We need a small camera quadcopter with guarded rotors for teenagers and adults who fly at home and in the garden on calm days. They want to film ahead or straight down, watch the picture on a phone, and tell in the dusk which way the craft points. It should hold its place indoors without help.

We sell online only. The craft travels by parcel, must not switch itself on there, and comes back if it arrives broken or breaks in the first week. The owner must be able to change the battery by hand, and a propeller or a guard with at most a small hand tool.

The maker is a toy and small-appliance firm. It has a toolroom, plastics and rubber moulding, sheet-metal and turning shops, printing and assembly lines, and regular suppliers of castings, springs, motors, cells, electronics and packaging.

| Need | Target or limit |
|---|---|
| Volume | 200,000 a year |
| Size, ready to fly | at most 220 × 200 × 65 mm |
| Flying mass | at most 180 g |
| Flight on one charge | 0.14 h (8.4 min) |
| Electrical rating | 3.7 V, 30 W |
| Recharge from a USB-C lead | at most 2 h |
| Camera aim, set before take-off | level to straight down |
| Hand resting on top, 5 N | touches no rotor |
| Landing, all on one corner | 0.5 m/s, no damage |
| Use | 5 to 35 °C, dry |
| Battery transport | UN 38.3 |

**Design reasoning**

**What the craft must lift and survive**

At the 180 g limit each rotor lifts 45 g. The pieces come to 164 g as drawn, and leads and small board parts to some 4 g more, so I count on 168 g, or 42 g (0.41 N) a rotor. Landing at 0.5 m/s brings ½ × 0.168 × 0.5² = 21 mJ, which one foot may have to take alone. A hand puts 5 N on the middle of a guard.

**Arranging four rotors, a camera and a battery**

| Choice | Taken | Weighed against it | Why that loses |
|---|---|---|---|
| Body | rigid | folding arms | The rigid craft already fits the size limit; hinges add play and breakages |
| Rotor protection | ducts with a web on top | open rotors inside hoops | A duct wall also keeps curtains out at the side, and hides lamps and leads |
| Propeller | 62.6 mm | 50 mm | For the same thrust, ideal power rises by 62.6/50, or 25% |
| Camera | in the nose, between the front ducts | under the belly | A 20 mm head under a belly 8.5 mm up lifts the craft at least 11.5 mm, to 68.5 mm |

The front rotors stand 113 mm apart, which leaves 47 mm between their 66 mm throats for a camera bay 38.4 mm wide. At the rear spacing of 85 mm only 19 mm would be left. The closer rear pair saves deck, but the canopy then covers the inner 7 to 8 mm of each rear rotor's disc. The hover sums below leave that loss of inflow out, so it stays open: the motors and propellers must be rematched with it counted, or the rear rotors set wider apart.

**A duct wall with room inside**

Lamps and motor leads need a hollow wall, which one moulding can't give. So the frame splits at 27 mm height. The lower half has the bowls, motor pods, feet and belly. The upper half has the deck and the linings, whose mouths open from 66 to 75 mm. A ring of posts between the two walls carries each light strip, and the lower frame is a translucent ABS, so it glows. Addressable lamps can colour nose and tail differently.

Three struts hold each pod. Two are 3.2 mm wide and 3.5 mm high; the third is a 6 mm channel for the motor's leads. Held at both ends, they give about 2 × 29 + 21 = 79 N/mm, so 21 mJ makes √(2 × 79 × 21) = 58 N. A narrow strut takes some 21 N over a half length of 10.8 mm: 21 × 10.8 / 6.3 mm³ = 36 MPa. ABS yields near 40 MPa, but lower at 35 °C, and the struts meet the pods in sharp corners, so no margin is shown. Those corners must be rounded, and soft feet added if the sum still comes out short.

**Rotors: torque and current**

Ideal hover power is 0.41^1.5 / √(2 × 1.2 × 0.00308) = 3.05 W a rotor. A small propeller is about half as good, so I count on 6.1 W, which is 3.2 mN m at 18,000 rpm. A brushless 1503 motor of 8,500 rpm/V gives 9.55/8,500 = 1.12 mN m per ampere, so hover takes 2.9 A. Full throttle is estimated at 22,000 rpm, 4.3 A and 63 g of thrust. That is 252 g in all, 1.5 times the weight. The drives limit at 5 A and the motor plugs carry 6.5 A. Each shaft runs in two 1.5 × 4 × 2 mm bearings. Neighbouring rotors turn against each other, so their torques cancel.

**Keeping hands off the blades**

Each guard spans the two ducts of one side and snaps over their rims. Its bars are 2.1 mm wide and 2.0 mm high. With 5 N on a hub, each of four spokes takes 1.25 N and sinks 1.25 × 37.4³ / (12 × 1,300 × 1.4) = 3.0 mm. The gap over the propeller's hub is 8.0 mm. Bars 1.6 mm high would sink 5.8 mm, and 7.7 mm at 35 °C, which all but closes it. Polypropylene lets the hooks flex and takes knocks.

**Aiming the camera by hand**

A tilt motor would add mass and wires for an aim that is set before take-off. The head turns on two 4 mm trunnions. A rubber ring on each, squeezed from 1.0 to 0.8 mm, holds the angle. The head needs at most 6 g × 10 mm, or 0.6 mN m; I estimate 5 to 15 mN m of friction. A lug meets ribs at level and at 90°. A second, fixed camera in the belly watches the floor to hold position.

**A battery that comes out at the tail**

The pack slides on rails on to an XT30 connector. Two spring arms, 43 mm long and part of its case, catch in windows in the canopy. Pinching both frees it, with no loose door to lose. The cell is a 1.3 Ah pouch rated at 20C, or 26 A, against 18 A at full throttle. The connector carries 15 A steadily and 30 A for a minute. Protection, charger and USB-C socket travel with the pack, so a spare charges on its own.

**Pieces and how they are made**

At 200,000 a year every shaped plastic piece is injection moulded. Walls are about 1 mm and drafted.

| Pieces | Material | Process and what it asks |
|---|---|---|
| Lower and upper frame | ABS | moulded; all main features open up or down |
| Canopy, nose cover | ABS | moulded; the canopy needs slides for nose and sides |
| Guards | PP | moulded; a notch over each barb lets steel reach it |
| Propellers, two hands | PA6 | moulded; hub cored from below |
| Camera head, plate, barrels; button | ABS | moulded; one barrel serves both sides |
| Battery case halves | ABS | moulded, then welded |
| Light lens | PC | moulded in a polished cavity |
| Diffuser; pads | PET; foam | die cut |
| Main, charge and lamp boards | FR4 | etched and reflowed |

Motors, cell, connectors, light strips, cameras, video board, rings and screws are bought.

**Leads, cooling and switching off**

Three leads run from each motor through its channel strut to a plug on the main board. Lamps and video have three-core leads with slack at their plugs. The camera's ribbon leaves through a slot in the head's back. Twelve slots in the belly let the rear rotors draw air over the board and out under the canopy.

The power button sits 0.4 mm inside a collar, so a flat surface in the parcel can't work it. A long press switches the craft off.

**Assembly and repair**

1. Motors, light strips, button, floor camera and video board go into the lower frame.
2. The camera group follows, then the main board and its plugs.
3. The upper frame comes down, with the battery socket and lamp board passed through its hatch. Its screws enter from below.
4. The canopy, with lens and nose cover fitted, is screwed from below.
5. Propellers are pressed on, guards snapped over, and the battery slid in.

For repair, a guard unsnaps and a fork in the 0.8 mm gap under the hub lifts the propeller. Pressing a new one on takes about 80 N by estimate, with a thicker fork under the bell's rim to spare the bearings.

**Check against the brief**

| Target | Verdict |
|---|---|
| 200,000 a year | met by moulding; not costed |
| 220 × 200 × 65 mm | met: 194.5 × 172.5 × 57 mm over the guards |
| 180 g | met as drawn: 168 g, with leads and small board parts by estimate; to be weighed again with the bars against fingers, for which 12 g is left |
| 0.14 h flight | missed by estimate. The drives chop the current, so the pack gives less than the motors' 12 A: 35 W / 3.7 V = 9.5 A, from the next row. With a tenth of the charge left in the cell, that lasts 0.9 × 1.3 / 9.5 = 0.123 h, or 7.4 min; to be measured |
| 3.7 V, 30 W | voltage met; power missed by about 5 W. Full throttle on 3.7 V leaves each motor at most (3.7 − 22,000 / 8,500) / 4.3 = 0.26 Ω. Hover at 18,000 / 8,500 = 2.12 V then takes 4 × 2.9 × (2.12 + 2.9 × 0.26) = 33 W, and video, lamps and board some 2 W more. Motors and propellers must be rematched to hover on 30 W in all; at 30 / 3.7 = 8.1 A the cell would last 0.9 × 1.3 / 8.1 = 0.144 h, too close to call before it is flown. Top thrust may suffer |
| 2 h recharge | to be tested; 80 to 100 min expected at about 1 A |
| Level to straight down | met, 90° between stops |
| 5 N hand | to be tested; 5 mm left by estimate. At 35 °C, about a quarter softer, the bars sink 3.0 / 0.75 = 4.0 mm, which leaves 4 mm. Still to be worked out are creep under a resting hand, and a push on the ring beside the canopy, where the guard has no rim |
| 0.5 m/s landing | to be tested with the new bars below in place, as they stiffen the struts; little margin at best, and none shown until the struts' corners are rounded and heat is counted |
| 5 to 35 °C, dry | to be tested; motors and vents are unsealed |
| UN 38.3 | to be tested on the finished pack |
| Phone picture, holding place, dusk lights | provided; to be tested in flight |
| Parcel; owner's repairs | switch and hand-released battery provided; the box and both forks are still to be drawn; parcel drop, propeller change and guard change to be tested |

Two weak spots remain. Feet and struts are rigid: they are made for landings, not for a fall from a metre on to hard ground. A craft that breaks in its first week comes back, so I ask the buyer: must it survive such a fall? And the guard stops a palm, not a finger: the openings between its ring and rim are nearly 18 mm wide. Closer bars would cost mass and airflow, but a warning can't stop a cut. So the guards, their rimless side along the canopy and the wider gaps between the struts below must be barred against a test finger, at a spacing still to be worked out.

The model that follows has no such bars, rounded strut corners or rematched motors and propellers yet. I hold back its release until fingers are kept out, the landing test is passed, the buyer has answered about the fall, and hover is measured at 30 W with the new bars on.

design.py (build123d, millimetres) builds the pieces and their assembly, and ends with product, the parts list, where each made piece names the folder of its shop programs. Its other words: bodies: what moves as one, the first standing still; joins: how the copies of a body hold; joints: a tree, each at 0 in the pose drawn; after: joints that move first; holds_by: the pair that keeps a setting, or hand, or load; stops: copies that meet at the end of a range; followers: pushed along until they touch; cables: drawn only; order: each copy with the way it comes from, and how far; show: about six seconds of the product at work; comes_out: pulls right out; limbs: a latch, tab or flap that bends as part of its piece; yearly: how many are made in a year; spec: the ratings, loads, sizes and flows of such a product; drives: what moves each axis; balances: it walks, flies, swims or balances; tolerances: datums, sizes and fits that matter, by piece. Part 1 of 2:

FILE: design.py
"""Ducted camera quadcopter. x is the craft's left, y its tail, z up; the feet stand on z = 0."""

import functools
import math

from build123d import *


WALL, RIB, PLAY, EDGE_PLAY, DRAFT, SHUT_OFF = 1.0, 1.1, 0.1, 0.2, 1.0, 3.2

# Rotors and ducts
FRONT_X, REAR_X, ROTOR_Y = 56.5, 42.5, 45.5
DUCT_R, LIP_R, THROAT_R, BOWL_R = 39.5, 37.6, 33.0, 9.0
HULL_Z, SEAT_Z, THROAT_Z, SPLIT_Z, DECK_Z = 15.5, 17.4, 19.2, 27.0, 28.0
FLARE_MID = (34.3, 23.6)
LINING_BACK = [(34.1, SEAT_Z + PLAY), (34.2, 19.5), (34.8, 22.0), (35.8, 24.0), (38.0, SPLIT_Z)]
SLOT_R, NOSE_NOTCH_R = 7.5, 22.0
TAIL_NOTCH_R = 7.5
PLINTH = [(20.3, -58.6), (20.3, -50), (23.3, -37), (23.3, -20), (20, 5), (19.2, 20), (18, 49.6)]
# Angles about each left duct, from +x; the right ducts mirror them
SPOKES = {"front": (111, 45, -45, -135), "rear": (-94, -45, 45, 135)}
SHORT_SPOKE = {"front": 165, "rear": -161}
HOOKS = {"front": (100, -6, -35, -125), "rear": (-79, 5, 125)}  # each stands clear of a spoke's foot, so that the mould's steel reaches its barb
STRUTS = {"front": (0, -125), "rear": (0, 120)}
CHANNEL = {"front": 116, "rear": -133}
STRIP_MIDDLE, LAMPS, LAMP_PITCH, LAMP = {"front": -9, "rear": 15}, 12, 18, (0.85, 2.0, 2.0)
STRIP_R, STRIP_Z, STRIP_SIZE, STRIP_POST = 36.0, 19.9, (0.25, 3.5), (0.9, 3.0, 1.9)
PEG_ANGLES, PEG_R, PEG_D, PEG_SLOT = (45, -45), 37.7, 1.2, (2.0, 1.4)

# Motor pods, struts and belly
POD_D, POD_TOP, POD_BOTTOM, POD_PLATE = 17.4, 12.0, 6.4, 1.2
FOOT_D = 7.0
STRUT_W, STRUT_H, STRUT_ROOT_Z, STRUT_TOE, CHANNEL_W = 3.2, 3.5, 11.2, 2.7, 6.0
PAN_W, PAN_FRONT, PAN_REAR, PAN_Z = 40.0, -32.6, 18.0, 8.5
VENT_X, VENT_ROWS, VENT_PITCH, VENT_SIZE = 11.8, (-18.5, -1.0), 3.0, (1.4, 11.0)
OUTLET_X, OUTLET_Y, OUTLET_Z = (7.2, 10.1), (40.6, 47.8), 24.0

# Screws, all thread-forming 1.7 x 5 except the motors'
SCREW_D, SCREW_L, PILOT_D, CLEAR_D, BOSS_D, HEAD_ROOM_D = 1.7, 5.0, 1.3, 2.0, 3.7, 3.8
JOINT_Z = 21.5
FRAME_SCREWS = [(24, 10), (-24, 10), (0, 30), (0, 44)]
NOSE_SCREWS, FLANK_SCREWS, COLUMN_D, COLUMN_DRAFT = [(10.5, -36.3), (-10.5, -36.3)], [(19.5, -2.7), (-19.5, -2.7)], 5.2, 2.0
CANOPY_SCREWS = NOSE_SCREWS + FLANK_SCREWS
WELLS = FRAME_SCREWS + CANOPY_SCREWS
COVER_SCREWS = [(0, -48), (0, -32)]
BOARD_SCREWS = [(16, -28), (-16, -28), (16, 13), (-16, 13)]

# Guards
GUARD_TOP, GUARD_SAG, GUARD_RIM_Z, SKIRT_Z = 36.9, 4.9, 29.4, 26.4
GUARD_OUT, GUARD_IN, GUARD_RING_R, FOOT_R, BAR_W, BAR_H, GUARD_END = 1.25, 1.7, 19.0, 37.4, 2.1, 2.0, 138
FOOT_W, HOOK_W, CATCH_Z, HOOK_Z, BARB_R, WINDOW_Z, WINDOW_TOP = 7.2, 4.4, 23.3, 21.6, 38.85, 19.6, 23.55

# Motor, a 1503 outrunner, and propeller
BELL_D, BELL_Z, BELL_SEAM, BELL_TOP, SHAFT_D, SHAFT_TOP = 18.0, 2.2, 7.9, 9.0, 1.5, 13.6
BASE_H, MOTOR_PCD, MOTOR_SCREW_D, MOTOR_SCREW_L = 1.9, 11.0, 1.6, 3.0
STATOR_D, STATOR_Z, STATOR_H, TUBE_D, TUBE_TOP, BEARING_D, BEARING_H = 15.0, 3.6, 3.0, 5.0, 7.2, 4.0, 2.0
PROP_R, HUB_D, HUB_H, HUB_GAP, BLADE_Z, BLADE_T, PROP_ANGLE = 31.3, 10.4, 5.9, 0.8, 2.6, 0.9, -11
PROP_GRIP, PROP_BORE_BAND = 0.06, (-0.05, 0.04)
# Blade rows: distance out, trailing edge, leading edge, rise between them
BLADE = [(4.0, -2.4, 2.6, 2.2), (9.0, -4.4, 4.8, 4.2), (14.5, -5.5, 6.3, 4.0), (20.0, -5.7, 5.7, 3.2), (25.5, -5.8, 3.7, 2.2), (31.5, -6.4, 0.2, 1.3)]

# Canopy rows: y, crown, half width at the shoulder, at the waist and at the foot
NOSE_Y, TAIL_Y, WAIST_Z, SHOULDER, CROWN, BROW_R = -59.5, 50.0, 41.0, 3.2, 0.3, 1.5
CANOPY = [(NOSE_Y, 56.4, 14.6, 18.5, 21.8), (-46, 56.9, 15.7, 19.8, 23.5), (-32, 57.0, 16.3, 20.5, 24.3), (-18, 57.0, 16.4, 20.8, 23.7), (-4, 56.6, 16.3, 20.7, 21.8),
          (10, 56.0, 16.0, 20.1, 20.6), (24, 55.1, 15.6, 19.4, 19.8), (37, 54.0, 15.1, 18.8, 19.2), (TAIL_Y, 52.6, 14.5, 18.1, 18.5)]
FACET = [(16.4, -62.0), (20.3, -53.0), (26.5, -27.0)]
CHIN = [(-90, 40.2), (-58.4, 40.2), (-52.2, 35.8), (-48.6, DECK_Z - 1)]
COVER_EDGE = [(-58.0, 60.0), (-53.8, 41.4), (-29.4, 29.5), (-5.2, 35.6), (-16.8, 54.6), (-16.7, 60.0)]
SEAM, LEDGE_END, WELL_Z, SPINE_W = 0.25, -2.0, 51.4, 9.0
TAB_Y, TAB_Z, PANEL_Z, PANEL_SINK, TAB_SLIT = (27.6, 37.0), (42.0, 49.0), 36.7, 0.15, (6.0, 1.0)
ROOF_RIB_X, ROOF_RAMP = 7.0, (8.0, 0.9)

# Light bar: half width at top and bottom, top and bottom height
LENS_BASE, LENS_FACE, LENS_DEPTH = (13.4, 17.9, 54.6, 40.6), (10.9, 14.2, 54.0, 41.6), 2.6
LENS_WALL, LENS_PEGS, LENS_PEG_D = 1.3, [(9.8, 52.3), (-9.8, 52.3)], 1.6
FILM, FILM_CORNER, FILM_T = (13.0, 16.0, 51.3, 42.1), 2.2, 0.5
WINDOW = (12.2, 14.2, 50.5, 43.2)
LAMP_BOARD, LAMP_Y, LAMP_Z, LAMP_PADS, LAMP_PAD_PITCH = (23.0, 9.0, 0.8), -53.6, 43.0, (4.0, -2.6), 3.6
HOOD = [(-40.4, 31.0), (-46.5, 36.6), (-56.9, 40.6)]

# Camera, about its tilt axis
CAMERA_Y, CAMERA_Z, TILT = -51.0, 23.6, 90
HEAD_W, HEAD_R, HEAD_L, HEAD_FACE, HEAD_CORNER = 19.4, 10.0, 15.0, (17.0, 19.4), 3.0
PLATE, PLATE_T, PLATE_SINK, APERTURE_D = (11.0, 13.6), 1.2, 1.0, 7.2
PLATE_GATE = (0, -4.7)
BARREL_R, BARREL_IN, BARREL_OUT, CHEEK_X, BAY_Y = 9.0, 9.9, 19.0, 19.2, -40.4
TRUNNION_D, TRUNNION_END, RING_CORD, RING_X, LUG_W, LUG_R, STOP_T = 4.0, 15.6, 1.0, 11.6, 3.4, (4.5, 6.8), 1.6
EAR_X, EAR_Y, EAR_T, EAR_W, KEY_L, KEY_X = 16.4, -36.6, 1.2, 4.4, 15.0, 20.3
HEAD_SCREWS, MODULE_W, MODULE_Y = [(6.2, 5.6), (-6.2, -5.6)], 8.0, -8.0

PACK_FRONT, PACK_REAR, PACK_Z, PACK_TOP, PACK_W, PACK_TOP_W, PACK_KNEE = -19.0, 51.0, 33.0, 50.9, 15.8, 13.3, 40.6
PACK_LEAD, PACK_PLAY = (5.0, 2.2, 0.9), 0.25  # the lead-in's length, and what it takes off each side and off roof and floor
GUIDES, GUIDE_FLARE = [(-14.0, -9.0), (10.0, 18.0)], (5.0, 1.0)
GRIP_END, GRIP_W, GRIP_TOP, GRIP_RIBS, GRIP_RIB_H = 60.0, 10.4, 43.0, (53.5, 56.0, 58.5), 0.8
CELL, CELL_Y, CELL_Z, CELL_EDGE, TERRACE, SWELL = (28.0, 55.0, 8.0), 21.5, 34.2, 1.5, (3.5, 1.2), 1.3
CELL_FRONT, CELL_TOP = CELL_Y - CELL[1] / 2, CELL_Z + CELL[2]
BULKHEAD_Y, BOARD_RIB_Y = CELL_FRONT - 2.2, 46.5
ARM_ROOT, ARM_END, ARM_Z, LATCH_SWING = BULKHEAD_Y + 2, TAB_Y[1] - 0.3, (CELL_TOP + SWELL, TAB_Z[1] - 0.6), 5
SLIT, SLIT_END = 1.0, (5.5, 1.5)
# Rows of the latch's arm: y, and its thickness below and above
ARM = [(PACK_FRONT, 3.9, 3.3), (BULKHEAD_Y - 1, 5.2, 3.2), (ARM_ROOT + 4, 5.2, 3.2), (TAB_Y[0], 3.4, 1.9), (ARM_END, 1.2, 1.2)]
# The tab seen from above: y, and how far it stands out from the case
TAB = [(24.3, -0.5), (30.4, 3.3), (ARM_END - 0.5, 3.8), (ARM_END, 3.3), (ARM_END, -0.5)]
PAD, PAD_Y = (16.0, 47.0, 2.0), 21.5
CHARGE_BOARD, CHARGE_Y, CHARGE_Z = (17.0, 67.4, 0.8), (PACK_FRONT + PACK_REAR) / 2, CELL_TOP + PAD[2]
CELL_TAB, CELL_PAD, CHARGE_LAMP_Y = (5.3, -4.8), (5.0, 4.6), 22.4
THERMISTOR, THERMISTOR_AT, THERMISTOR_PADS = (2.0, 3.0, 0.6), (11.4, 40.0), (7.0, 2.0)
# Amass XT30: body, nose, poles, and for the board plug its pins' and lugs' places behind the shoulder
XT30, XT30_NOSE, XT30_PITCH, XT30_PIN, XT30_LUG = (10.2, 5.2), (8.6, 4.0, 6.0), 5.0, (2.5, 8.05, 1.7), (5.5, 3.05, 0.8)
XT30_Z, XT30_LEG, SOCKET_L, SOCKET_GROOVE, GUSSET_X = CHARGE_Z - XT30[1] / 2, 3.0, 9.4, (7.6, 2.0, 0.5), 5.9
SOCKET_BACK, GROOVE_Y = PACK_FRONT - SOCKET_L, PACK_FRONT - SOCKET_GROOVE[0]

# Main board and what plugs into it
BOARD_W, BOARD_FRONT, BOARD_REAR, BOARD_T, BOARD_Z, BOARD_CORNER, BOARD_NOTCH_R = 40.0, -32.4, 17.4, 1.0, 18.6, 2.0, 3.3
BOARD_TOP = BOARD_Z + BOARD_T
MOTOR_SOCKET, LEAD_SOCKET, PLUG_GRIP = (10.0, 7.6, 2.0), (5.0, 4.2, 2.9), 0.02
# x, y of each socket's mouth and the way it faces
MOTOR_PORTS = [(19.4, -19.5, 0), (-19.4, -19.5, 180), (-7.4, 16.8, 90), (7.4, 16.8, 90)]
LEAD_PORTS = [(19.0, -9.9, 0), (-19.0, -9.9, 180), (-19.0, 4.5, 180), (19.0, 4.5, 0), (4, -31.4, -90), (-4, -31.4, -90)]
BATTERY_PADS, AERIAL_PAD, BAROMETER = [(2.4, -22.5), (-2.4, -22.5)], (0, 6.6), (-7.5, -6.2)
BUTTON, BUTTON_D, BUTTON_PLAY, SWITCH_H, KEY_TRAVEL, COLLAR = (0, 11.5), 6.4, 0.4, 1.6, 0.2, (9.2, 1.2)
TAPE, FOAM, BAROMETER_CAN = (16.0, 14.0, 1.0), (4.5, 4.5, 3.0), (2.5, 2.0, 0.95)
VIDEO, VIDEO_Y, VIDEO_Z, FLOW_Y = (26.0, 18.0, 0.8), -20.0, PAN_Z + WALL + 1.0, -2.0

DUCTS = [("front", 1), ("front", -1), ("rear", -1), ("rear", 1)]
LOW = (Align.CENTER, Align.CENTER, Align.MIN)


def tan(degrees):
    return math.tan(math.radians(degrees))


def polar(r, degrees):
    return Vector(r * math.cos(math.radians(degrees)), r * math.sin(math.radians(degrees)))


def centre(end, side=1):
    return Vector(side * FRONT_X, -ROTOR_Y) if end == "front" else Vector(side * REAR_X, ROTOR_Y)


def around(end, side, angle=0, z=0):
    """The place on a duct's axis whose x points along that angle."""
    return Location(centre(end, side) + Vector(0, 0, z), (0, 0, angle if side > 0 else 180 - angle))


def both(half):
    """A closed outline from its left half."""
    return [*half, *[(-x, y) for x, y in reversed(half)]]


def turned(points, arc=360):
    with BuildPart() as p:
        with BuildSketch(Plane.XZ):
            Polygon(*points, align=None)
        revolve(axis=Axis.Z, revolution_arc=arc)
    return p.part


def post(x, y, tip, root, d, draft=DRAFT):
    """A boss or core pin along z: d across at its tip, growing toward its root."""
    return Pos(x, y) * turned([(0, tip), (d / 2, tip), (d / 2 + abs(root - tip) * tan(draft), root), (0, root)])


def block(xs, ys, tip, root, draft=0.0):
    """A rib or pocket along z, to its sizes at the tip and growing toward its root."""
    with BuildPart() as p:
        for z, more in ((tip, 0), (root, 2 * abs(root - tip) * tan(draft))):
            with BuildSketch(Plane.XY.offset(z)):
                with Locations((sum(xs) / 2, sum(ys) / 2)):
                    Rectangle(abs(xs[1] - xs[0]) + more, abs(ys[1] - ys[0]) + more)
        loft(ruled=True)
    return p.part


def across(points, x0, x1, corner=0.0):
    """A side view (y, z) drawn out from x0 to x1."""
    with BuildPart() as p:
        with BuildSketch(Plane.YZ.offset(x0)) as s:
            Polygon(*points, align=None)
            if corner:
                fillet(s.vertices(), corner)
        extrude(amount=x1 - x0, dir=(1, 0, 0))
    return p.part


def inset(points, by):
    """The polygon with each side moved inward."""
    turn = math.copysign(1, sum(a[0] * b[1] - b[0] * a[1] for a, b in zip(points, [*points[1:], points[0]])))
    out = []
    for a, b, c in zip([points[-1], *points], points, [*points[1:], points[0]]):
        m, n = (Vector(p[1] - q[1], q[0] - p[0]).normalized() * turn for p, q in ((a, b), (b, c)))
        out.append(tuple(Vector(b) + (m + n) * (by / (1 + m.dot(n))))[:2])
    return out


def tapered(points, tip, root, draft):
    """A plan view drawn out along z, growing from tip to root."""
    with BuildPart() as p:
        for z, more in ((tip, 0), (root, abs(root - tip) * tan(draft))):
            with BuildSketch(Plane.XY.offset(z)):
                Polygon(*inset(points, -more), align=None)
        loft(ruled=True)
    return p.part


# ---------------------------------------------------------------- frame

def notch(a, b, r):
    """The centre of the hollow of radius r that touches two ducts, left of the way from b to a."""
    way = (b - a).normalized()
    return (a + b) / 2 - Vector(-way.Y, way.X) * math.copysign(math.sqrt((DUCT_R + abs(r)) ** 2 - ((b - a).length / 2) ** 2), r)


def outline(inside=0.0):
    """The plan of the frame: four ducts and the four hollows between them."""
    fl, fr, rr, rl = (centre(*d) for d in DUCTS)
    ring = [fl, notch(fl, rl, -SLOT_R), rl, notch(rl, rr, TAIL_NOTCH_R), rr, notch(rr, fr, -SLOT_R), fr, notch(fr, fl, NOSE_NOTCH_R)]
    with BuildSketch() as s:
        with BuildLine():
            for k, here in enumerate(ring):
                before, after = ring[k - 1] - here, ring[(k + 1) % 8] - here
                start, end = (math.degrees(math.atan2(v.Y, v.X)) for v in (before, after))
                if k % 2:
                    CenterArc(here, before.length - DUCT_R + inside, start, -((start - end) % 360))
                else:
                    CenterArc(here, DUCT_R - inside, start, (end - start) % 360)
        make_face()
    return s.sketch


@functools.cache
def hull(inside=0.0, top=SPLIT_Z):
    """The lower frame's bowls and belly pan as one solid."""
    with BuildPart() as p:
        extrude(Pos(0, 0, HULL_Z + inside) * outline(inside), top - HULL_Z - inside, dir=(0, 0, 1))
        fillet(p.faces().sort_by(Axis.Z)[0].edges(), BOWL_R - inside)
        with BuildPart() as pan:
            with BuildSketch(Plane.XY.offset(HULL_Z + WALL + 0.2)):
                with Locations((0, (PAN_FRONT + PAN_REAR) / 2)):
                    RectangleRounded(PAN_W - 2 * inside, PAN_REAR - PAN_FRONT - 2 * inside, 5 - inside)
            extrude(amount=-(HULL_Z + WALL + 0.2 - PAN_Z - inside), taper=4)
            fillet(pan.faces().sort_by(Axis.Z)[0].edges(), 2 - inside)
    return p.part


def strut_top(r):
    return STRUT_ROOT_Z + (r - POD_D / 2) * (SEAT_Z - STRUT_ROOT_Z) / (THROAT_R - POD_D / 2)


def rising(width, rows):
    """A bar along x through rows (x, top, bottom), narrower below for draft."""
    with BuildPart() as p:
        for x, top, bottom in rows:
            with BuildSketch(Plane.YZ.offset(x)):
                Polygon(*both([(width / 2 - (SEAT_Z - z + (x - THROAT_R) * 0.25) * tan(2), z) for z in (bottom, top)]), align=None)
        loft(ruled=True)
    return p.part


def strut(width, reach, toe=0.0):
    """A bar from the pod to the duct's seat; its underside runs up into the bowl over the toe."""
    rows = [(r, strut_top(r), strut_top(r) - STRUT_H) for r in (POD_D / 2 - 0.8, THROAT_R - toe)]
    heel = [(THROAT_R, SEAT_Z, HULL_Z - 0.3)] if toe else []
    return rising(width, [*rows, *heel, (reach, SEAT_Z, SEAT_Z - 1.2)])


def trough(more=0.0):
    """The room for the motor's leads in the wide strut."""
    start, floor = POD_D / 2 + 0.3 - more, STRUT_H - WALL + more
    return rising(CHANNEL_W - 2 * (WALL - more), [(start, strut_top(start) + 2, strut_top(start) - floor), (THROAT_R, SEAT_Z + 2, SEAT_Z - floor), (THROAT_R + 2.2, SEAT_Z + 2.55, SEAT_Z + 0.2 - more)])


def foot_bore(more=0.0):
    return post(0, 0, WALL + 0.2 - more, POD_TOP + 1, FOOT_D - 2 * WALL - 1 + 2 * more, 2.5)


def motor_holes():
    return [tuple(polar(MOTOR_PCD / 2, a))[:2] for a in (60, 180, 300)]


@functools.cache
def pod():
    """A motor's seat and the foot under it; the leads leave along +x."""
    r, under = POD_D / 2, POD_TOP - POD_PLATE
    with BuildPart() as p:
        add(turned([(0, POD_TOP), (r, POD_TOP), (r - 0.2, POD_BOTTOM), (r - 1.1, POD_BOTTOM), (r - 1.25, under), (FOOT_D / 2, under), (FOOT_D / 2 - 0.5, 0.6), (FOOT_D / 2 - 1.1, 0), (0, 0)]))
        add(foot_bore(), mode=Mode.SUBTRACT)
        add([post(x, y, under - 0.5, POD_TOP + 1, MOTOR_SCREW_D + 0.3, 0) for x, y in motor_holes()], mode=Mode.SUBTRACT)
    return p.part


def lamp_angles():
    return [(k - (LAMPS - 1) / 2) * LAMP_PITCH for k in range(LAMPS)]


@functools.cache
def strip_post():
    """One of the posts whose faces make a cylinder for the light strip, with a ledge for its lower edge."""
    thick, wide, high = STRIP_POST
    with BuildPart() as p:
        add(Rot(0, 0, -5) * turned([(STRIP_R - thick - 0.08, SEAT_Z + 0.1), (STRIP_R + 0.9, STRIP_Z - 0.8), (STRIP_R + 0.9, STRIP_Z), (STRIP_R, STRIP_Z), (STRIP_R, STRIP_Z + high), (STRIP_R - thick, STRIP_Z + high)], 10))
        add(block((30, 40), (-wide / 2, wide / 2), STRIP_Z + high + 0.1, SEAT_Z - 1, DRAFT), mode=Mode.INTERSECT)
    return p.part


def hook_places():
    return [around(end, side, a) for end, side in DUCTS for a in HOOKS[end]]


def rim_gates():
    """Where the melt enters the lower frame: on its rim, in the slot between the ducts of each side."""
    slot = notch(centre("front"), centre("rear"), -SLOT_R)
    return [Pos(s * (slot.X - SLOT_R - WALL / 2), slot.Y, SPLIT_Z) for s in (1, -1)]


def lining_gates():
    """Where the melt enters the upper frame: at the foot of the two front linings."""
    return [around("front", s, 135, SEAT_Z + PLAY) * Pos(THROAT_R + WALL / 2, 0) for s in (1, -1)]


@functools.cache
def make_lower_frame():
    ear_z = CAMERA_Z - EAR_T / 2
    with BuildPart() as p:
        add(hull())
        with BuildPart(mode=Mode.SUBTRACT):
            add(hull(WALL, SPLIT_Z + 1))
            # Walls of the camera's bay
            add(block((-CHEEK_X - WALL, CHEEK_X + WALL), (-70, BAY_Y + WALL), SPLIT_Z + 2, HULL_Z - 1, DRAFT), mode=Mode.SUBTRACT)
            # Wells for the screws of deck and canopy
            add([post(x, y, JOINT_Z + 0.6, PAN_Z, HEAD_ROOM_D + 2 * WALL) for x, y in WELLS], mode=Mode.SUBTRACT)
            add([block((x - 2.2, x + 2.2), (BAY_Y, y), JOINT_Z + 0.5, HULL_Z, DRAFT) for x, y in NOSE_SCREWS], mode=Mode.SUBTRACT)
            # Bosses for the main board and the camera barrels
            add([post(x, y, BOARD_Z, PAN_Z, BOSS_D) for x, y in BOARD_SCREWS], mode=Mode.SUBTRACT)
            add([post(s * EAR_X, EAR_Y, ear_z, HULL_Z, BOSS_D) for s in (1, -1)], mode=Mode.SUBTRACT)
            add([block((s * EAR_X - 0.5, s * EAR_X + 0.5), (BAY_Y, EAR_Y), ear_z - 0.4, HULL_Z, DRAFT) for s in (1, -1)], mode=Mode.SUBTRACT)
            # Seats for the duct linings
            add([around(*d) * post(0, 0, SEAT_Z, HULL_Z, 2 * LINING_BACK[0][0], 3) for d in DUCTS], mode=Mode.SUBTRACT)
            # Guide for the button and pocket for the downward camera
            add(post(*BUTTON, PAN_Z + WALL + 3.5, PAN_Z, BUTTON_D + 5), mode=Mode.SUBTRACT)
            add(block((-5.1, 5.1), (FLOW_Y - 5.1, FLOW_Y + 5.1), PAN_Z + WALL + 3, PAN_Z, DRAFT), mode=Mode.SUBTRACT)
        add([around(*d) * post(0, 0, SEAT_Z + 0.05, HULL_Z - 1, 2 * THROAT_R, 2) for d in DUCTS], mode=Mode.SUBTRACT)
        add(block((-CHEEK_X, CHEEK_X), (-70, BAY_Y), HULL_Z - 1, SPLIT_Z + 1, 0.6), mode=Mode.SUBTRACT)
        add([block((s * (EAR_X - EAR_W / 2 - 0.6), s * (CHEEK_X + 1.7)), (-59.3, BAY_Y + 2), ear_z, SPLIT_Z + 1, DRAFT) for s in (1, -1)], mode=Mode.SUBTRACT)
        add(block((-3.6, 3.6), (BAY_Y - 1, BAY_Y + 2), CAMERA_Z - 2.4, SPLIT_Z + 1, DRAFT), mode=Mode.SUBTRACT)
        # Struts and motor pods
        add([around(end, side, a) * strut(STRUT_W, THROAT_R + 1.6, STRUT_TOE) for end, side in DUCTS for a in STRUTS[end]])
        add([around(end, side, CHANNEL[end]) * strut(CHANNEL_W, THROAT_R + 3) for end, side in DUCTS])
        add([around(end, side, CHANNEL[end]) * pod() for end, side in DUCTS])
        add([around(end, side, CHANNEL[end]) * trough() for end, side in DUCTS], mode=Mode.SUBTRACT)
        add([around(end, side, STRIP_MIDDLE[end] + a) * strip_post() for end, side in DUCTS for a in lamp_angles()])
        # A collar keeps a palm off the button
        r, low = COLLAR[0] / 2, PAN_Z - COLLAR[1]
        add(Pos(*BUTTON) * turned([(r - 0.5, PAN_Z + 0.9), (r, low), (r + 0.9, low), (r + 1, PAN_Z + 0.9)]))
        # Windows for the guards' hooks
        add([at * block((36.9, 42), (-HOOK_W / 2 - 0.3, HOOK_W / 2 + 0.3), WINDOW_Z, WINDOW_TOP) for at in hook_places()], mode=Mode.SUBTRACT)
        # Room for the stubs of the upper frame's gates
        add([at * block((-1, 1), (-2.2, 2.2), -0.6, 1, DRAFT) for at in lining_gates()], mode=Mode.SUBTRACT)
        # Screw holes, and the spigot seats that set the two frames to each other
        for tip, root, d in ((JOINT_Z - WALL, PAN_Z - 1, HEAD_ROOM_D), (JOINT_Z - 2, JOINT_Z + 1, CLEAR_D), (JOINT_Z, JOINT_Z + 1, BOSS_D + 0.2)):
            add([post(x, y, tip, root, d) for x, y in WELLS], mode=Mode.SUBTRACT)
        add([post(x, y, BOARD_Z - SCREW_L, BOARD_Z + 1, PILOT_D, 0) for x, y in BOARD_SCREWS], mode=Mode.SUBTRACT)
        add([post(s * EAR_X, EAR_Y, ear_z - SCREW_L, ear_z + 1, PILOT_D, 0) for s in (1, -1)], mode=Mode.SUBTRACT)
        # Openings in the belly: button, downward camera and vents
        add(post(*BUTTON, PAN_Z + WALL, PAN_Z + 6, BUTTON_D + 3), mode=Mode.SUBTRACT)
        add(block((-4.1, 4.1), (FLOW_Y - 4.1, FLOW_Y + 4.1), PAN_Z + WALL, PAN_Z + 6, DRAFT), mode=Mode.SUBTRACT)
        with BuildSketch(Plane.XY.offset(PAN_Z - 1)):
            with Locations(BUTTON):
                Circle(BUTTON_D / 2 + 0.2)
            with Locations((0, FLOW_Y)):
                Circle(2.6)
            with Locations(*[(s * VENT_X, y) for s in (1, -1) for y in VENT_ROWS]):
                with GridLocations(VENT_PITCH, 0, 3, 1):
                    SlotOverall(VENT_SIZE[1], VENT_SIZE[0], rotation=90)
        extrude(amount=WALL + 1.5, mode=Mode.SUBTRACT)
    return p.part


def flare(more=0.0):
    """The bell mouth of a duct."""
    with BuildPart() as p:
        with BuildSketch(Plane.XZ):
            with BuildLine():
                ThreePointArc((THROAT_R + more, THROAT_Z), (FLARE_MID[0] + more, FLARE_MID[1]), (LIP_R + more, DECK_Z))
                Polyline((LIP_R + more, DECK_Z), (LIP_R + more, DECK_Z + 0.5), (0, DECK_Z + 0.5), (0, THROAT_Z), (THROAT_R + more, THROAT_Z))
            make_face()
        revolve(axis=Axis.Z)
    return p.part


def plinth(inside=0.0):
    """The canopy's footing, which reaches down into the ducts that it overhangs."""
    return tapered(inset(both(PLINTH), inside), DECK_Z + 1, SEAT_Z - 1, SHUT_OFF)


def hood(lift, half):
    """The roof of the camera's bay, to the given height over its underside."""
    line = [(y + lift * 0.75, z + lift * 0.75) for y, z in HOOD[:-1]]
    nose = (HOOD[-1][0] - (WALL - lift) * 5, HOOD[-1][1] + lift + (WALL - lift) * 1.9)
    with BuildPart() as p:
        add(across([(BAY_Y + lift + 0.15, SPLIT_Z - (lift < WALL)), *line, nose, (nose[0], SPLIT_Z - (lift < WALL))], -half, half))
    return p.part


def hood_sides(inside=0.0):
    """The hood narrows upward inside the canopy."""
    return tapered(both([(14.8 - inside, -62), (14.8 - inside, -35)]), HOOD[-1][1] + 2, SPLIT_Z - 1, 14)


def cradle(inside=0.0):
    """The tower that carries the battery's socket."""
    return block((inside - XT30[0] / 2 - 1.2, XT30[0] / 2 + 1.2 - inside), (SOCKET_BACK - 1.1 + inside, PACK_FRONT - 0.12 - inside),
                 XT30_Z + 1.8 if not inside else XT30_Z - XT30[1] / 2 - inside, SPLIT_Z - (inside > 0), 0.6)


def socket_key(tip, root):
    """A rib that enters one of the grooves of the battery's socket, and takes the plug's push and pull."""
    return block((1 - XT30[0] / 2, XT30[0] / 2 - 1), [GROOVE_Y + s * (SOCKET_GROOVE[1] / 2 - PLAY) for s in (1, -1)], tip, root, 0.5)


def guide(side, start, end):
    """A rail beside the battery, flared toward the tail."""
    x, (run, out) = PACK_W + PACK_PLAY, GUIDE_FLARE
    plan = [(x, start), (x + WALL, start), (x + WALL, end), (x + WALL + out, end + run), (x + out, end + run), (x, end)]
    return tapered([(side * u, y) for u, y in plan], PACK_Z + 2.5, DECK_Z - 0.5, 0.6)


def outlets():
    """Under the canopy's overhang the rear rotors draw air through the belly's vents and over the boards."""
    return [block([s * x for x in OUTLET_X], OUTLET_Y, OUTLET_Z, DECK_Z + 0.1, SHUT_OFF) for s in (1, -1)]


@functools.cache
def make_upper_frame():
    with BuildPart() as p:
        extrude(Pos(0, 0, SPLIT_Z) * outline(), DECK_Z - SPLIT_Z, dir=(0, 0, 1))
        # Duct linings, cored out where the canopy stands over them
        with BuildPart():
            add([around(*d) * turned([(0, LINING_BACK[0][1]), *LINING_BACK, (0, SPLIT_Z)]) for d in DUCTS])
            with BuildPart(mode=Mode.SUBTRACT):
                add(tapered(inset(both([(PLINTH[2][0] - 8, PLINTH[2][1] + 8), *PLINTH[3:]]), WALL + 0.3), DECK_Z, SEAT_Z - 1, 1))
                add([around(*d) * post(0, 0, SEAT_Z - 2, DECK_Z + 1, 2 * LINING_BACK[0][0] + 0.2, 0.6) for d in DUCTS], mode=Mode.SUBTRACT)
        # Pads that hold down the keys of the camera barrels
        add([block((s * BARREL_OUT, s * (KEY_X + 0.1)), (CAMERA_Y - KEY_L / 2 + 0.5, CAMERA_Y + KEY_L / 2), CAMERA_Z + EAR_T / 2 + PLAY, SPLIT_Z + 0.1, 0.6) for s in (1, -1)])
        with BuildPart(mode=Mode.SUBTRACT):
            add([around(*d) * flare() for d in DUCTS])
            add(plinth(), mode=Mode.SUBTRACT)
            add([around(*d) * Pos(polar(PEG_R, a)) * post(0, 0, DECK_Z + 1, THROAT_Z, 3.7, 3) for d in DUCTS for a in PEG_ANGLES], mode=Mode.SUBTRACT)
        add([around(*d) * turned([(0, SEAT_Z), (THROAT_R + 0.05, SEAT_Z), (THROAT_R, THROAT_Z), (THROAT_R - 0.2, SPLIT_Z), (0, SPLIT_Z)]) for d in DUCTS], mode=Mode.SUBTRACT)
        # Slots for the guards' pegs, which take up the difference in shrinkage
        with BuildSketch(Plane.XY.offset(DECK_Z - 2.8)):
            with Locations(*[around(*d) * Pos(polar(PEG_R, a)) for d in DUCTS for a in PEG_ANGLES]):
                SlotOverall(*PEG_SLOT, rotation=90)
        extrude(amount=3, mode=Mode.SUBTRACT)
        # Ways for the guards' barbs and the motor leads
        add([at * block((BARB_R - 0.2, 42), (-HOOK_W / 2 - 0.3, HOOK_W / 2 + 0.3), SPLIT_Z - 1, DECK_Z + 1) for at in hook_places()], mode=Mode.SUBTRACT)
        add([around(end, side, CHANNEL[end]) * block((THROAT_R - 1, THROAT_R + 2.5), (-1.9, 1.9), SEAT_Z + 1.5, SEAT_Z - 1, 3) for end, side in DUCTS], mode=Mode.SUBTRACT)
        # Room for the stubs of the lower frame's gates
        add([at * block((-0.9, 0.9), (-1.8, 1.8), -1, 2) for at in rim_gates()], mode=Mode.SUBTRACT)
        # The camera's bay and its hood
        add(block((-CHEEK_X, CHEEK_X), (-70, BAY_Y + 0.1), DECK_Z + 1, SEAT_Z, 0.5), mode=Mode.SUBTRACT)
        with BuildPart():
            add(hood(WALL, CHEEK_X - 0.4))
            add(hood_sides(), mode=Mode.INTERSECT)
            # Slotted posts for the lamp board
            add([block((s * (LAMP_BOARD[0] / 2 - 1.2), s * (LAMP_BOARD[0] / 2 + 1.3)), (LAMP_Y - 2, LAMP_Y + 1.2), LAMP_Z + 3, HOOD[1][1], 0.6) for s in (1, -1)])
            add(block((-LAMP_BOARD[0] / 2 - EDGE_PLAY, LAMP_BOARD[0] / 2 + EDGE_PLAY), (LAMP_Y - LAMP_BOARD[2] - PLAY, LAMP_Y + PLAY), LAMP_Z, LAMP_Z + 4), mode=Mode.SUBTRACT)
            add(hood(0, CHEEK_X + 1), mode=Mode.SUBTRACT)
        # Socket tower with two gussets that pass the plug's push on to the hood, cable hatch, and an airway over the main board
        add(cradle())
        with BuildPart():
            add([block((s * GUSSET_X, s * (GUSSET_X + RIB)), (BAY_Y + 0.6, SOCKET_BACK + 1), XT30_Z - 3, DECK_Z - 0.5, 0.6) for s in (1, -1)])
            add(across([(BAY_Y, SPLIT_Z), (BAY_Y, HOOD[0][1] + 1), (SOCKET_BACK - 2, XT30_Z - 3.5), (PACK_FRONT, XT30_Z - 3.5), (PACK_FRONT, SPLIT_Z)], -9, 9), mode=Mode.INTERSECT)
        add(cradle(WALL), mode=Mode.SUBTRACT)
        floor = XT30_Z - XT30[1] / 2
        add(block((-XT30[0] / 2 - PLAY, XT30[0] / 2 + PLAY), (SOCKET_BACK - PLAY, PACK_FRONT + 1), floor, floor + 6, 0.6), mode=Mode.SUBTRACT)
        add(block((-XT30_PITCH / 2 - 1.4, XT30_PITCH / 2 + 1.4), (SOCKET_BACK - 3, SOCKET_BACK + 1), floor + 0.3, floor + 6, DRAFT), mode=Mode.SUBTRACT)
        add(socket_key(floor + SOCKET_GROOVE[2] - 0.05, floor - 0.3))
        with BuildSketch(Plane.XY.offset(SPLIT_Z - 1)):
            with Locations((0, (BAY_Y + SOCKET_BACK) / 2)):
                RectangleRounded(2 * GUSSET_X - 0.4, SOCKET_BACK - BAY_Y - 3, 1)
            with Locations((0, 2)):
                RectangleRounded(17, 36, 3)
            with Locations(*CANOPY_SCREWS):
                Circle(BOSS_D / 2 + 0.2)
        extrude(amount=3, mode=Mode.SUBTRACT)
        add(outlets(), mode=Mode.SUBTRACT)
        # Rails for the battery, and the wall that sets the canopy's tail
        add([guide(s, *ys) for s in (1, -1) for ys in GUIDES])
        add([block((s * 10.5, s * (10.5 + WALL)), (GUIDES[0][0], TAIL_Y - 1), PACK_Z + 0.1, DECK_Z - 0.5, 0.6) for s in (1, -1)])
        add(block((-PACK_W - 0.9, PACK_W + 0.9), (TAIL_Y - 0.7 - WALL, TAIL_Y - 0.7), PACK_Z - 0.2, DECK_Z - 0.5, 0.6))
        # Bosses for the frame screws
        add([post(x, y, JOINT_Z, SPLIT_Z + 0.5, BOSS_D) for x, y in FRAME_SCREWS])
        add([post(x, y, JOINT_Z + SCREW_L - 0.2, JOINT_Z - 1, PILOT_D - 0.05, 0.6) for x, y in FRAME_SCREWS], mode=Mode.SUBTRACT)
    return p.part


# ---------------------------------------------------------------- guards

def dome(down=0.0):
    """All that lies under the guard's crown, lowered by down."""
    r, top = DUCT_R + GUARD_OUT, GUARD_TOP - down
    with BuildPart() as p:
        with BuildSketch(Plane.XZ):
            with BuildLine():
                TangentArc((0, top), (r + 1, top - GUARD_SAG * (1 + 1 / r) ** 2), tangent=(1, 0))
                Polyline((r + 1, top - GUARD_SAG * (1 + 1 / r) ** 2), (r + 1, DECK_Z), (0, DECK_Z), (0, top))
            make_face()
        revolve(axis=Axis.Z)
    return p.part


@functools.cache
def spoke_foot():
    with BuildPart() as p:
        with BuildSketch(Plane.YZ.offset(FOOT_R - 1)):
            with BuildLine():
                Polyline((-FOOT_W / 2, GUARD_RIM_Z - 0.1), (-FOOT_W / 2, DECK_Z), (FOOT_W / 2, DECK_Z), (FOOT_W / 2, GUARD_RIM_Z - 0.1))
                for s in (1, -1):
                    TangentArc((s * BAR_W / 2, GUARD_RIM_Z + 2.2), (s * FOOT_W / 2, GUARD_RIM_Z - 0.1), tangent=(0, -1))
                Polyline((-BAR_W / 2, GUARD_RIM_Z + 2.2), (-BAR_W / 2, GUARD_TOP), (BAR_W / 2, GUARD_TOP), (BAR_W / 2, GUARD_RIM_Z + 2.2))
            make_face()
        extrude(amount=5)
        add(turned([(FOOT_R + 0.06, DECK_Z - 1), (DUCT_R + 0.6, DECK_Z - 1), (DUCT_R, GUARD_TOP + 1), (FOOT_R - 0.57, GUARD_TOP + 1)]), mode=Mode.INTERSECT)
    return p.part


def web(end):
    """Hub, ring and five spokes over one duct, with a flared foot under each long spoke."""
    with BuildPart() as p:
        with BuildSketch(Plane.XY.offset(DECK_Z + 1)) as plan:
            Circle(GUARD_RING_R + BAR_W / 2)
            Circle(GUARD_RING_R - BAR_W / 2, mode=Mode.SUBTRACT)
            for angle, length in [*[(a, FOOT_R + 1.4) for a in SPOKES[end]], (SHORT_SPOKE[end], GUARD_RING_R)]:
                Rectangle(length, BAR_W, rotation=angle, align=(Align.MIN, Align.CENTER))
            fillet([v for v in plan.vertices() if math.hypot(v.X, v.Y) < 5], 2.8)
            fillet([v for v in plan.vertices() if abs(math.hypot(v.X, v.Y) - GUARD_RING_R) < BAR_W], 0.9)
        extrude(amount=10)
        add(dome(BAR_H), mode=Mode.SUBTRACT)
        add([Rot(0, 0, angle) * spoke_foot() for angle in SPOKES[end]])
        add(dome(), mode=Mode.INTERSECT)
    return p.part


def sector(points, width):
    """A piece of a ring round a duct, that wide at the barbs and drafted from there."""
    with BuildPart() as p:
        add(Rot(0, 0, -10) * turned(points, 20))
        add(block((30, 45), (-width / 2, width / 2), HOOK_Z, GUARD_TOP, SHUT_OFF), mode=Mode.INTERSECT)
    return p.part


@functools.cache
def hook():
    """A tab under the guard's skirt whose barb catches in a window of the lower frame."""
    out = DUCT_R + GUARD_OUT - 0.02
    return sector([(BARB_R, SKIRT_Z + 0.5), (BARB_R, CATCH_Z - 0.4), (DUCT_R + 0.1, HOOK_Z), (out - 0.2, HOOK_Z), (out - 0.06, CATCH_Z), (out, SKIRT_Z + 0.5)], HOOK_W)


@functools.cache
def hook_notch():
    """The room over a barb, open to the top so that the mould's steel reaches it."""
    back = DUCT_R + PLAY + 0.01
    return sector([(DUCT_R - 3, CATCH_Z), (back, CATCH_Z), (back + 0.07, GUARD_RIM_Z + 0.3), (DUCT_R - 3, GUARD_RIM_Z + 0.3)], HOOK_W + 0.1)


def guard_reach():
    """The part of the frame's rim that the left guard covers."""
    front, rear = centre("front"), centre("rear")
    corners = [front + polar(30, -GUARD_END), front + polar(55, -GUARD_END), (20, -110), (120, -110), (120, 110), (5, 110), rear + polar(55, GUARD_END), rear + polar(30, GUARD_END), (28, 0)]
    with BuildSketch() as s:
        Polygon(*[tuple(Vector(c))[:2] for c in corners], align=None)
    return s.sketch


@functools.cache
def make_left_guard():
    with BuildPart() as p:
        extrude(Pos(0, 0, SKIRT_Z) * outline(-GUARD_OUT), GUARD_RIM_Z - SKIRT_Z, dir=(0, 0, 1))
        fillet(p.faces().sort_by(Axis.Z)[-1].edges(), 0.5)
        extrude(Pos(0, 0, SKIRT_Z) * outline(GUARD_IN), 5, dir=(0, 0, 1), mode=Mode.SUBTRACT)
        extrude(Pos(0, 0, SKIRT_Z) * outline(-PLAY), DECK_Z - SKIRT_Z, dir=(0, 0, 1), mode=Mode.SUBTRACT)
        extrude(guard_reach(), 40, dir=(0, 0, 1), mode=Mode.INTERSECT)
        for end in SPOKES:
            add(around(end, 1) * web(end))
            add([around(end, 1, a) * hook() for a in HOOKS[end]])
            add([around(end, 1, a) * hook_notch() for a in HOOKS[end]], mode=Mode.SUBTRACT)
            add([around(end, 1, a) * post(PEG_R, 0, SPLIT_Z - 0.2, GUARD_RIM_Z + 2.4, PEG_D) for a in PEG_ANGLES])
        # The rim ends flush with the last spoke of each duct
        add([around(end, 1, SPOKES[end][-1]) * block((THROAT_R, DUCT_R + 5), (s * (BAR_W / 2 + 0.02), s * FOOT_W), SKIRT_Z - 1, GUARD_TOP) for end, s in (("front", -1), ("rear", 1))], mode=Mode.SUBTRACT)
    return p.part


def make_right_guard():
    with BuildPart() as p:
        add(make_left_guard())
        mirror(about=Plane.YZ, mode=Mode.REPLACE)
    return p.part


# ---------------------------------------------------------------- motors and propellers

def make_motor_base():
    """Three M1.6 holes on an 11 circle; its underside is z = 0."""
    with BuildPart() as p:
        with BuildSketch():
            Circle(BELL_D / 2 - 1.2)
            with Locations(*[polar(BELL_D / 2 - 2.4, a) for a in (60, 180, 300)]):
                Circle(1.8)
        extrude(amount=BASE_H)
        Cylinder(TUBE_D / 2, TUBE_TOP, align=LOW)
        Cylinder(BEARING_D / 2, TUBE_TOP, align=LOW, mode=Mode.SUBTRACT)
        with Locations(*motor_holes()):
            Cylinder(MOTOR_SCREW_D / 2, BASE_H, align=LOW, mode=Mode.SUBTRACT)
    return p.part


def make_motor_stator():
    """Nine laminated teeth."""
    with BuildPart() as p:
        with BuildSketch(Plane.XY.offset(STATOR_Z)):
            Circle(STATOR_D / 2)
            Circle(STATOR_D / 2 - 0.7, mode=Mode.SUBTRACT)
            with PolarLocations(STATOR_D / 2 - 0.4, 9, 20):
                Rectangle(2, 1.1, mode=Mode.SUBTRACT)
            with PolarLocations(5, 9):
                Rectangle(4, 1.2)
            Circle(3.4)
            Circle(TUBE_D / 2, mode=Mode.SUBTRACT)
        extrude(amount=STATOR_H)
    return p.part


def make_motor_winding():
    """A coil on each tooth, joined by the crossover wires under them."""
    with BuildPart() as p:
        with BuildPart(mode=Mode.PRIVATE) as coil:
            with BuildSketch(Plane.YZ.offset(3.7)):
                with Locations((0, STATOR_Z + STATOR_H / 2)):
                    RectangleRounded(2.5, STATOR_H + 1.6, 0.9)
                    Rectangle(1.2, STATOR_H, mode=Mode.SUBTRACT)
            extrude(amount=2.8)
        with PolarLocations(0, 9):
            add(coil.part)
        add(turned([(3.9, STATOR_Z - 1.1), (4.6, STATOR_Z - 1.1), (4.6, STATOR_Z - 0.5), (3.9, STATOR_Z - 0.5)]))
    return p.part


def make_motor_bearing():
    """681X, 1.5 x 4 x 2."""
    with BuildPart() as p:
        Cylinder(BEARING_D / 2, BEARING_H, align=LOW)
        Cylinder(SHAFT_D / 2 + 0.02, BEARING_H, align=LOW, mode=Mode.SUBTRACT)
    return p.part


def make_motor_bell():
    """Bell, shaft and the clip under the base."""
    r, s = BELL_D / 2, SHAFT_D / 2
    with BuildPart() as p:
        add(turned([(0, -0.9), (s, -0.9), (s, -0.45), (1.5, -0.45), (1.5, -0.05), (s, -0.05), (s, TUBE_TOP + 0.05), (1.3, TUBE_TOP + 0.05), (2.2, BELL_TOP - 0.8), (r - 0.5, BELL_TOP - 0.9),
                    (r - 0.5, BELL_Z), (r, BELL_Z), (r, BELL_SEAM - 0.15), (r - 0.15, BELL_SEAM), (r, BELL_SEAM + 0.15), (r, BELL_TOP - 0.5), (r - 0.6, BELL_TOP),
                    (s, BELL_TOP), (s, SHAFT_TOP - 0.3), (s - 0.3, SHAFT_TOP), (0, SHAFT_TOP)]))
        with Locations((0, 0, BELL_TOP - 1.5)):
            with PolarLocations(r - 2.1, 6, 30):
                Cylinder(0.7, 2, align=LOW, mode=Mode.SUBTRACT)
        # Straight knurl for the propeller
        with BuildSketch(Plane.XY.offset(BELL_TOP + 1)):
            with PolarLocations(s, 10):
                Rectangle(0.14, 0.14, rotation=45)
        extrude(amount=2.5, mode=Mode.SUBTRACT)
    return p.part


def make_motor_magnet():
    """A bonded ring with twelve poles."""
    with BuildPart() as p:
        with BuildSketch(Plane.XY.offset(STATOR_Z - 0.5)):
            Circle(BELL_D / 2 - 0.5)
            Circle(STATOR_D / 2 + 0.25, mode=Mode.SUBTRACT)
        extrude(amount=STATOR_H + 1)
    return p.part


def camber(back, front, rise):
    """Trailing edge, middle and leading edge of a blade's mean line."""
    return (back, BLADE_Z - rise / 2 - 0.15), ((back + front) / 2, BLADE_Z + 0.03 * (front - back) + 0.1), (front, BLADE_Z + rise / 2 - 0.15)


@functools.cache
def make_propeller_ccw():
    r = HUB_D / 2
    with BuildPart() as blade:
        for x, *row in BLADE:
            back, middle, front = camber(*row)
            with BuildSketch(Plane.YZ.offset(x)):
                with BuildLine():
                    for s in (0.5, -0.5):
                        ThreePointArc((back[0], back[1] + s * 0.6), (middle[0], middle[1] + s * (BLADE_T + 0.1)), (front[0], front[1] + s * 0.7))
                    Line((back[0], back[1] - 0.3), (back[0], back[1] + 0.3))
                    Line((front[0], front[1] - 0.35), (front[0], front[1] + 0.35))
                make_face()
        loft()
        Cylinder(PROP_R, 20, mode=Mode.INTERSECT)
    with BuildPart() as p:
        # The boss seats on the bell, and the skirt leaves a gap for the fork that lifts the propeller off
        add(turned([(0, 0), (1.8, 0), (1.8, HUB_GAP), (r, HUB_GAP), (r - 0.1, HUB_H - 0.4), (r - 0.5, HUB_H), (0, HUB_H)]))
        with PolarLocations(0, 3):
            add(blade.part)
        # The hub is cored from below round the boss that grips the shaft
        add(turned([(1.8, HUB_GAP), (r - 1, HUB_GAP), (r - 1.15, HUB_H - 1.1), (1.9, HUB_H - 1.1)]), mode=Mode.SUBTRACT)
        with PolarLocations(0, 3):
            add(block((1.5, r - 0.8), (-0.35, 0.35), HUB_GAP + 0.2, HUB_H - 0.8, 0.6))
        bore = (SHAFT_D - PROP_GRIP) / 2
        add(turned([(0, 0), (bore + 0.3, 0), (bore, 0.3), (bore, HUB_H - 1), (0, HUB_H - 1)]), mode=Mode.SUBTRACT)
    return p.part


def make_propeller_cw():
    """The other hand: neighbouring rotors turn against each other, so that their torques cancel."""
    with BuildPart() as p:
        add(make_propeller_ccw())
        mirror(about=Plane.XZ, mode=Mode.REPLACE)
    return p.part


def make_light_strip():
    """A straight flexible strip, bent round the posts of a duct."""
    (thick, wide), arc = STRIP_SIZE, LAMPS * LAMP_PITCH - 8
    with BuildPart() as p:
        add(Rot(0, 0, -arc / 2) * turned([(STRIP_R, STRIP_Z), (STRIP_R + thick, STRIP_Z), (STRIP_R + thick, STRIP_Z + wide), (STRIP_R, STRIP_Z + wide)], arc))
        with Locations(*[Rot(0, 0, a) * Pos(STRIP_R + thick - 0.05 + LAMP[0] / 2, 0, STRIP_Z + wide / 2) for a in lamp_angles()]):
            Box(*LAMP)
    return p.part


# ---------------------------------------------------------------- canopy and light bar

@functools.cache
def skin(inside=0.0):
    """The canopy's outer shape, or a surface that far inside it; it runs on past nose, tail and foot."""
    rows = [(NOSE_Y - 4, 56.2, 14.2, 18.1, 21.2), *CANOPY[1:-1], (TAIL_Y + 4, 52.1, 14.3, 17.9, 18.3)]
    with BuildPart() as p:
        for y, crown, *widths in rows:
            shoulder, waist, foot = (w - inside * k for w, k in zip(widths, (0.75, 1.03, 1.02)))
            corner, knee = Vector(shoulder, crown - CROWN - inside), Vector(waist, WAIST_Z)
            ridge, cut = Vector(0, crown + CROWN - inside), SHOULDER - 0.55 * inside
            below, above = corner + (knee - corner).normalized() * cut, corner + (ridge - corner).normalized() * cut
            base = Vector(foot + (foot - waist) * 0.15, DECK_Z - 2)
            with BuildSketch(Plane.XZ.offset(-y)):
                with BuildLine():
                    for s in (1, -1):
                        Bezier(*[(s * v.X, v.Y) for v in (base, knee, below)])
                        Bezier(*[(s * v.X, v.Y) for v in (below, corner, above)])
                    Bezier(above, (0, 2 * (crown - inside) - above.Y), (-above.X, above.Y))
                    Line(base, (-base.X, base.Y))
                make_face()
        loft()
    return p.part


def plan_cut(inside=0.0):
    """The canopy seen from above: flat nose, and a facet on each side that clears the front ducts."""
    (x0, y0), (x1, y1), _ = FACET
    nose = NOSE_Y - 0.3 if inside else y0
    return tapered(inset(both([(x0 + (x1 - x0) * (nose - y0) / (y1 - y0), nose), *FACET[1:], (FACET[-1][0], TAIL_Y + 9)]), inside + 0.4), 60, DECK_Z - 3, 0.8)


def canopy_ends(inside=0.0):
    return across([(NOSE_Y, DECK_Z), (TAIL_Y + 0.3 - inside, DECK_Z), (TAIL_Y - 0.3 - inside, 60), (NOSE_Y, 60)], -30, 30)

def cover_zone(inside=0.0):
    return across(inset(COVER_EDGE, inside), -30, 30, 2.5 - inside)


def chin_cut(more=0.0, half=30):
    return across(inset([*CHIN, (CHIN[-1][0], 20), (CHIN[0][0], 20)], -more), -half, half, 3)


def trapezoid(size):
    top_w, bottom_w, top, bottom = size
    return both([(bottom_w, bottom), (top_w, top)])


def bar_outline(size, inside=0.0, corner=3.2):
    with BuildSketch() as s:
        Polygon(*inset(trapezoid(size), inside), align=None)
        fillet(s.vertices(), corner - inside)
    return s.sketch


def roof_rib(side):
    """It holds the battery's nose down, and runs out in a ramp at the tail."""
    low, (run, rise) = PACK_TOP + 0.05, ROOF_RAMP
    with BuildPart() as p:
        add(block([side * ROOF_RIB_X + s * WALL / 2 for s in (1, -1)], (PACK_FRONT + 1, TAIL_Y + 2), low, 57, 0.6))
        add(across([(TAIL_Y - run, low), (TAIL_Y + run, low + 2 * rise), (TAIL_Y + run, low - 1), (TAIL_Y - run, low - 1)], -9, 9), mode=Mode.SUBTRACT)
    return p.part


NOSE_FACE = Plane.XZ.offset(-NOSE_Y)


@functools.cache
def make_canopy():
    thick = 2 * WALL + PLAY
    with BuildPart() as p:
        add(skin())
        add(canopy_ends(), mode=Mode.INTERSECT)
        fillet(p.faces().sort_by(Axis.Y)[0].edges().sort_by(Axis.Z)[1:], BROW_R)
        add(plan_cut(), mode=Mode.INTERSECT)
        # Recess for the nose cover
        with BuildPart(mode=Mode.SUBTRACT):
            add(cover_zone(-SEAM))
            # A notch under the right cheek for the stub of the cover's gate
            y, z = COVER_EDGE[2]
            add(across([(y - 1.3, z - 0.55), (y + 1.3, z - 0.55), (y + 2.3, z + 1), (y - 2.3, z + 1)], -30, 0))
            add(skin(WALL + PLAY), mode=Mode.SUBTRACT)
        # The room inside; the wall is doubled under the recess
        with BuildPart(mode=Mode.SUBTRACT):
            with BuildPart():
                add(skin(WALL + PLAY))
                add(block((-30, 30), (LEDGE_END, TAIL_Y + 9), 60, 20, DRAFT), mode=Mode.INTERSECT)
            add(skin(thick))
            add(plan_cut(WALL + PLAY), mode=Mode.INTERSECT)
            # Columns, wells for the cover's screws, and the ribs that hold down battery, socket and lamp board
            add([post(x, y, DECK_Z - 1, 57, COLUMN_D, COLUMN_DRAFT) for x, y in NOSE_SCREWS], mode=Mode.SUBTRACT)
            add([post(x, y, JOINT_Z, 56, BOSS_D, 0.6) for x, y in FLANK_SCREWS], mode=Mode.SUBTRACT)
            add([post(x, y, WELL_Z - WALL, 57, BOSS_D + 2.4) for x, y in COVER_SCREWS], mode=Mode.SUBTRACT)
            add([roof_rib(s) for s in (1, -1)], mode=Mode.SUBTRACT)
            over = XT30_Z + XT30[1] / 2 + PLAY
            add([block((-0.5, 0.5), (GROOVE_Y, PACK_FRONT - 1), over, 57, 0.6), socket_key(over - SOCKET_GROOVE[2], 57)], mode=Mode.SUBTRACT)
            add([block((s * 8 - 0.5, s * 8 + 0.5), (NOSE_Y, LAMP_Y + 1), LAMP_Z + LAMP_BOARD[1] + 0.2, 57, 0.6) for s in (0.6, -0.6)], mode=Mode.SUBTRACT)
        add(chin_cut(), mode=Mode.SUBTRACT)
        # The columns pass through the deck to the lower frame's wells; those in the nose are cored from under the cover
        r, more = BOSS_D / 2, (DECK_Z - JOINT_Z) * tan(0.6)
        add([Pos(x, y) * turned([(0, JOINT_Z), (r - 0.3, JOINT_Z), (r, JOINT_Z + 0.3), (r + more, DECK_Z), (0, DECK_Z)]) for x, y in CANOPY_SCREWS])
        add([post(x, y, JOINT_Z + SCREW_L - 0.2, JOINT_Z - 1, PILOT_D - 0.05, 0.6) for x, y in CANOPY_SCREWS], mode=Mode.SUBTRACT)
        add([post(x, y, DECK_Z + WALL, 58, COLUMN_D - 2 * WALL, COLUMN_DRAFT) for x, y in NOSE_SCREWS], mode=Mode.SUBTRACT)
        add([post(x, y, WELL_Z, 57, BOSS_D + 0.3) for x, y in COVER_SCREWS], mode=Mode.SUBTRACT)
        # Holes and lightening windows under the cover
        with BuildSketch(Plane.XY.offset(WELL_Z - 2)):
            with Locations(*COVER_SCREWS):
                Circle(CLEAR_D / 2)
            with Locations((0, NOSE_SCREWS[0][1])):
                with GridLocations(SPINE_W + 7, 21, 2, 2):
                    RectangleRounded(7, 10, 2)
        extrude(amount=9, mode=Mode.SUBTRACT)
        # Window and peg holes of the light bar
        with BuildSketch(NOSE_FACE.offset(1)):
            add(bar_outline(WINDOW, corner=1.5))
            with Locations(*LENS_PEGS):
                Circle(LENS_PEG_D / 2)
        extrude(amount=-3.4, mode=Mode.SUBTRACT)
        # Windows for the battery's tabs, each over a sunk panel with a slit
        with BuildPart(mode=Mode.SUBTRACT):
            add(across([(TAB_Y[0], PANEL_Z), (TAB_Y[1], PANEL_Z), (TAB_Y[1], TAB_Z[1] - 2), (TAB_Y[0], TAB_Z[1] - 2)], -25, 25, 0.8))
            add(skin(PANEL_SINK), mode=Mode.SUBTRACT)
        with BuildSketch(Plane.YZ):
            with Locations((sum(TAB_Y) / 2, sum(TAB_Z) / 2)):
                RectangleRounded(TAB_Y[1] - TAB_Y[0], TAB_Z[1] - TAB_Z[0], 0.6)
            with Locations((sum(TAB_Y) / 2, (PANEL_Z + TAB_Z[0]) / 2)):
                SlotOverall(*TAB_SLIT)
        extrude(amount=25, both=True, mode=Mode.SUBTRACT)
    return p.part


@functools.cache
def make_nose_cover():
    with BuildPart() as p:
        add(skin())
        add(cover_zone(), mode=Mode.INTERSECT)
        add(skin(WALL), mode=Mode.SUBTRACT)
        add([post(x, y, WELL_Z, 56.4, BOSS_D) for x, y in COVER_SCREWS])
        add([post(x, y, WELL_Z + SCREW_L - 0.5, WELL_Z - 1, PILOT_D, 0) for x, y in COVER_SCREWS], mode=Mode.SUBTRACT)
    return p.part


def lens_body(inside=0.0):
    with BuildPart() as p:
        for size, depth in ((LENS_BASE, 0), (LENS_BASE, 0.7), (LENS_FACE, LENS_DEPTH - inside)):
            with BuildSketch(Plane.XY.offset(depth)):
                add(bar_outline(size, inside + (0.02 if depth else 0)))
        loft(ruled=True)
    return p.part


def make_light_lens():
    """Its rim lies on z = 0, and y is the craft's height."""
    with BuildPart() as p:
        add(lens_body())
        add(lens_body(LENS_WALL), mode=Mode.SUBTRACT)
        add([Pos(x, y) * turned([(0, -1.9), (LENS_PEG_D / 2 - 0.35, -1.9), (LENS_PEG_D / 2 - 0.05, -1.6), (LENS_PEG_D / 2 - 0.05, 1.8), (0, 1.8)]) for x, y in LENS_PEGS])
    return p.part


def make_diffuser():
    with BuildPart() as p:
        with BuildSketch():
            add(bar_outline(FILM, corner=FILM_CORNER))
        extrude(amount=FILM_T)
    return p.part


def make_lamp_board():
    with BuildPart() as p:
        with BuildSketch():
            RectangleRounded(*LAMP_BOARD[:2], 0.5)
        extrude(amount=LAMP_BOARD[2])
    return p.part


# ---------------------------------------------------------------- camera; z is the line of sight, x the tilt axis, y up

def head_body(inside=0.0):
    with BuildPart() as p:
        for z, (w, h) in ((0, (HEAD_W, 2 * HEAD_R)), (HEAD_L - inside * 2, HEAD_FACE)):
            with BuildSketch(Plane.XY.offset(z)):
                RectangleRounded(w - 2 * inside, h - 2 * inside, HEAD_CORNER - inside)
        loft(ruled=True)
    return p.part
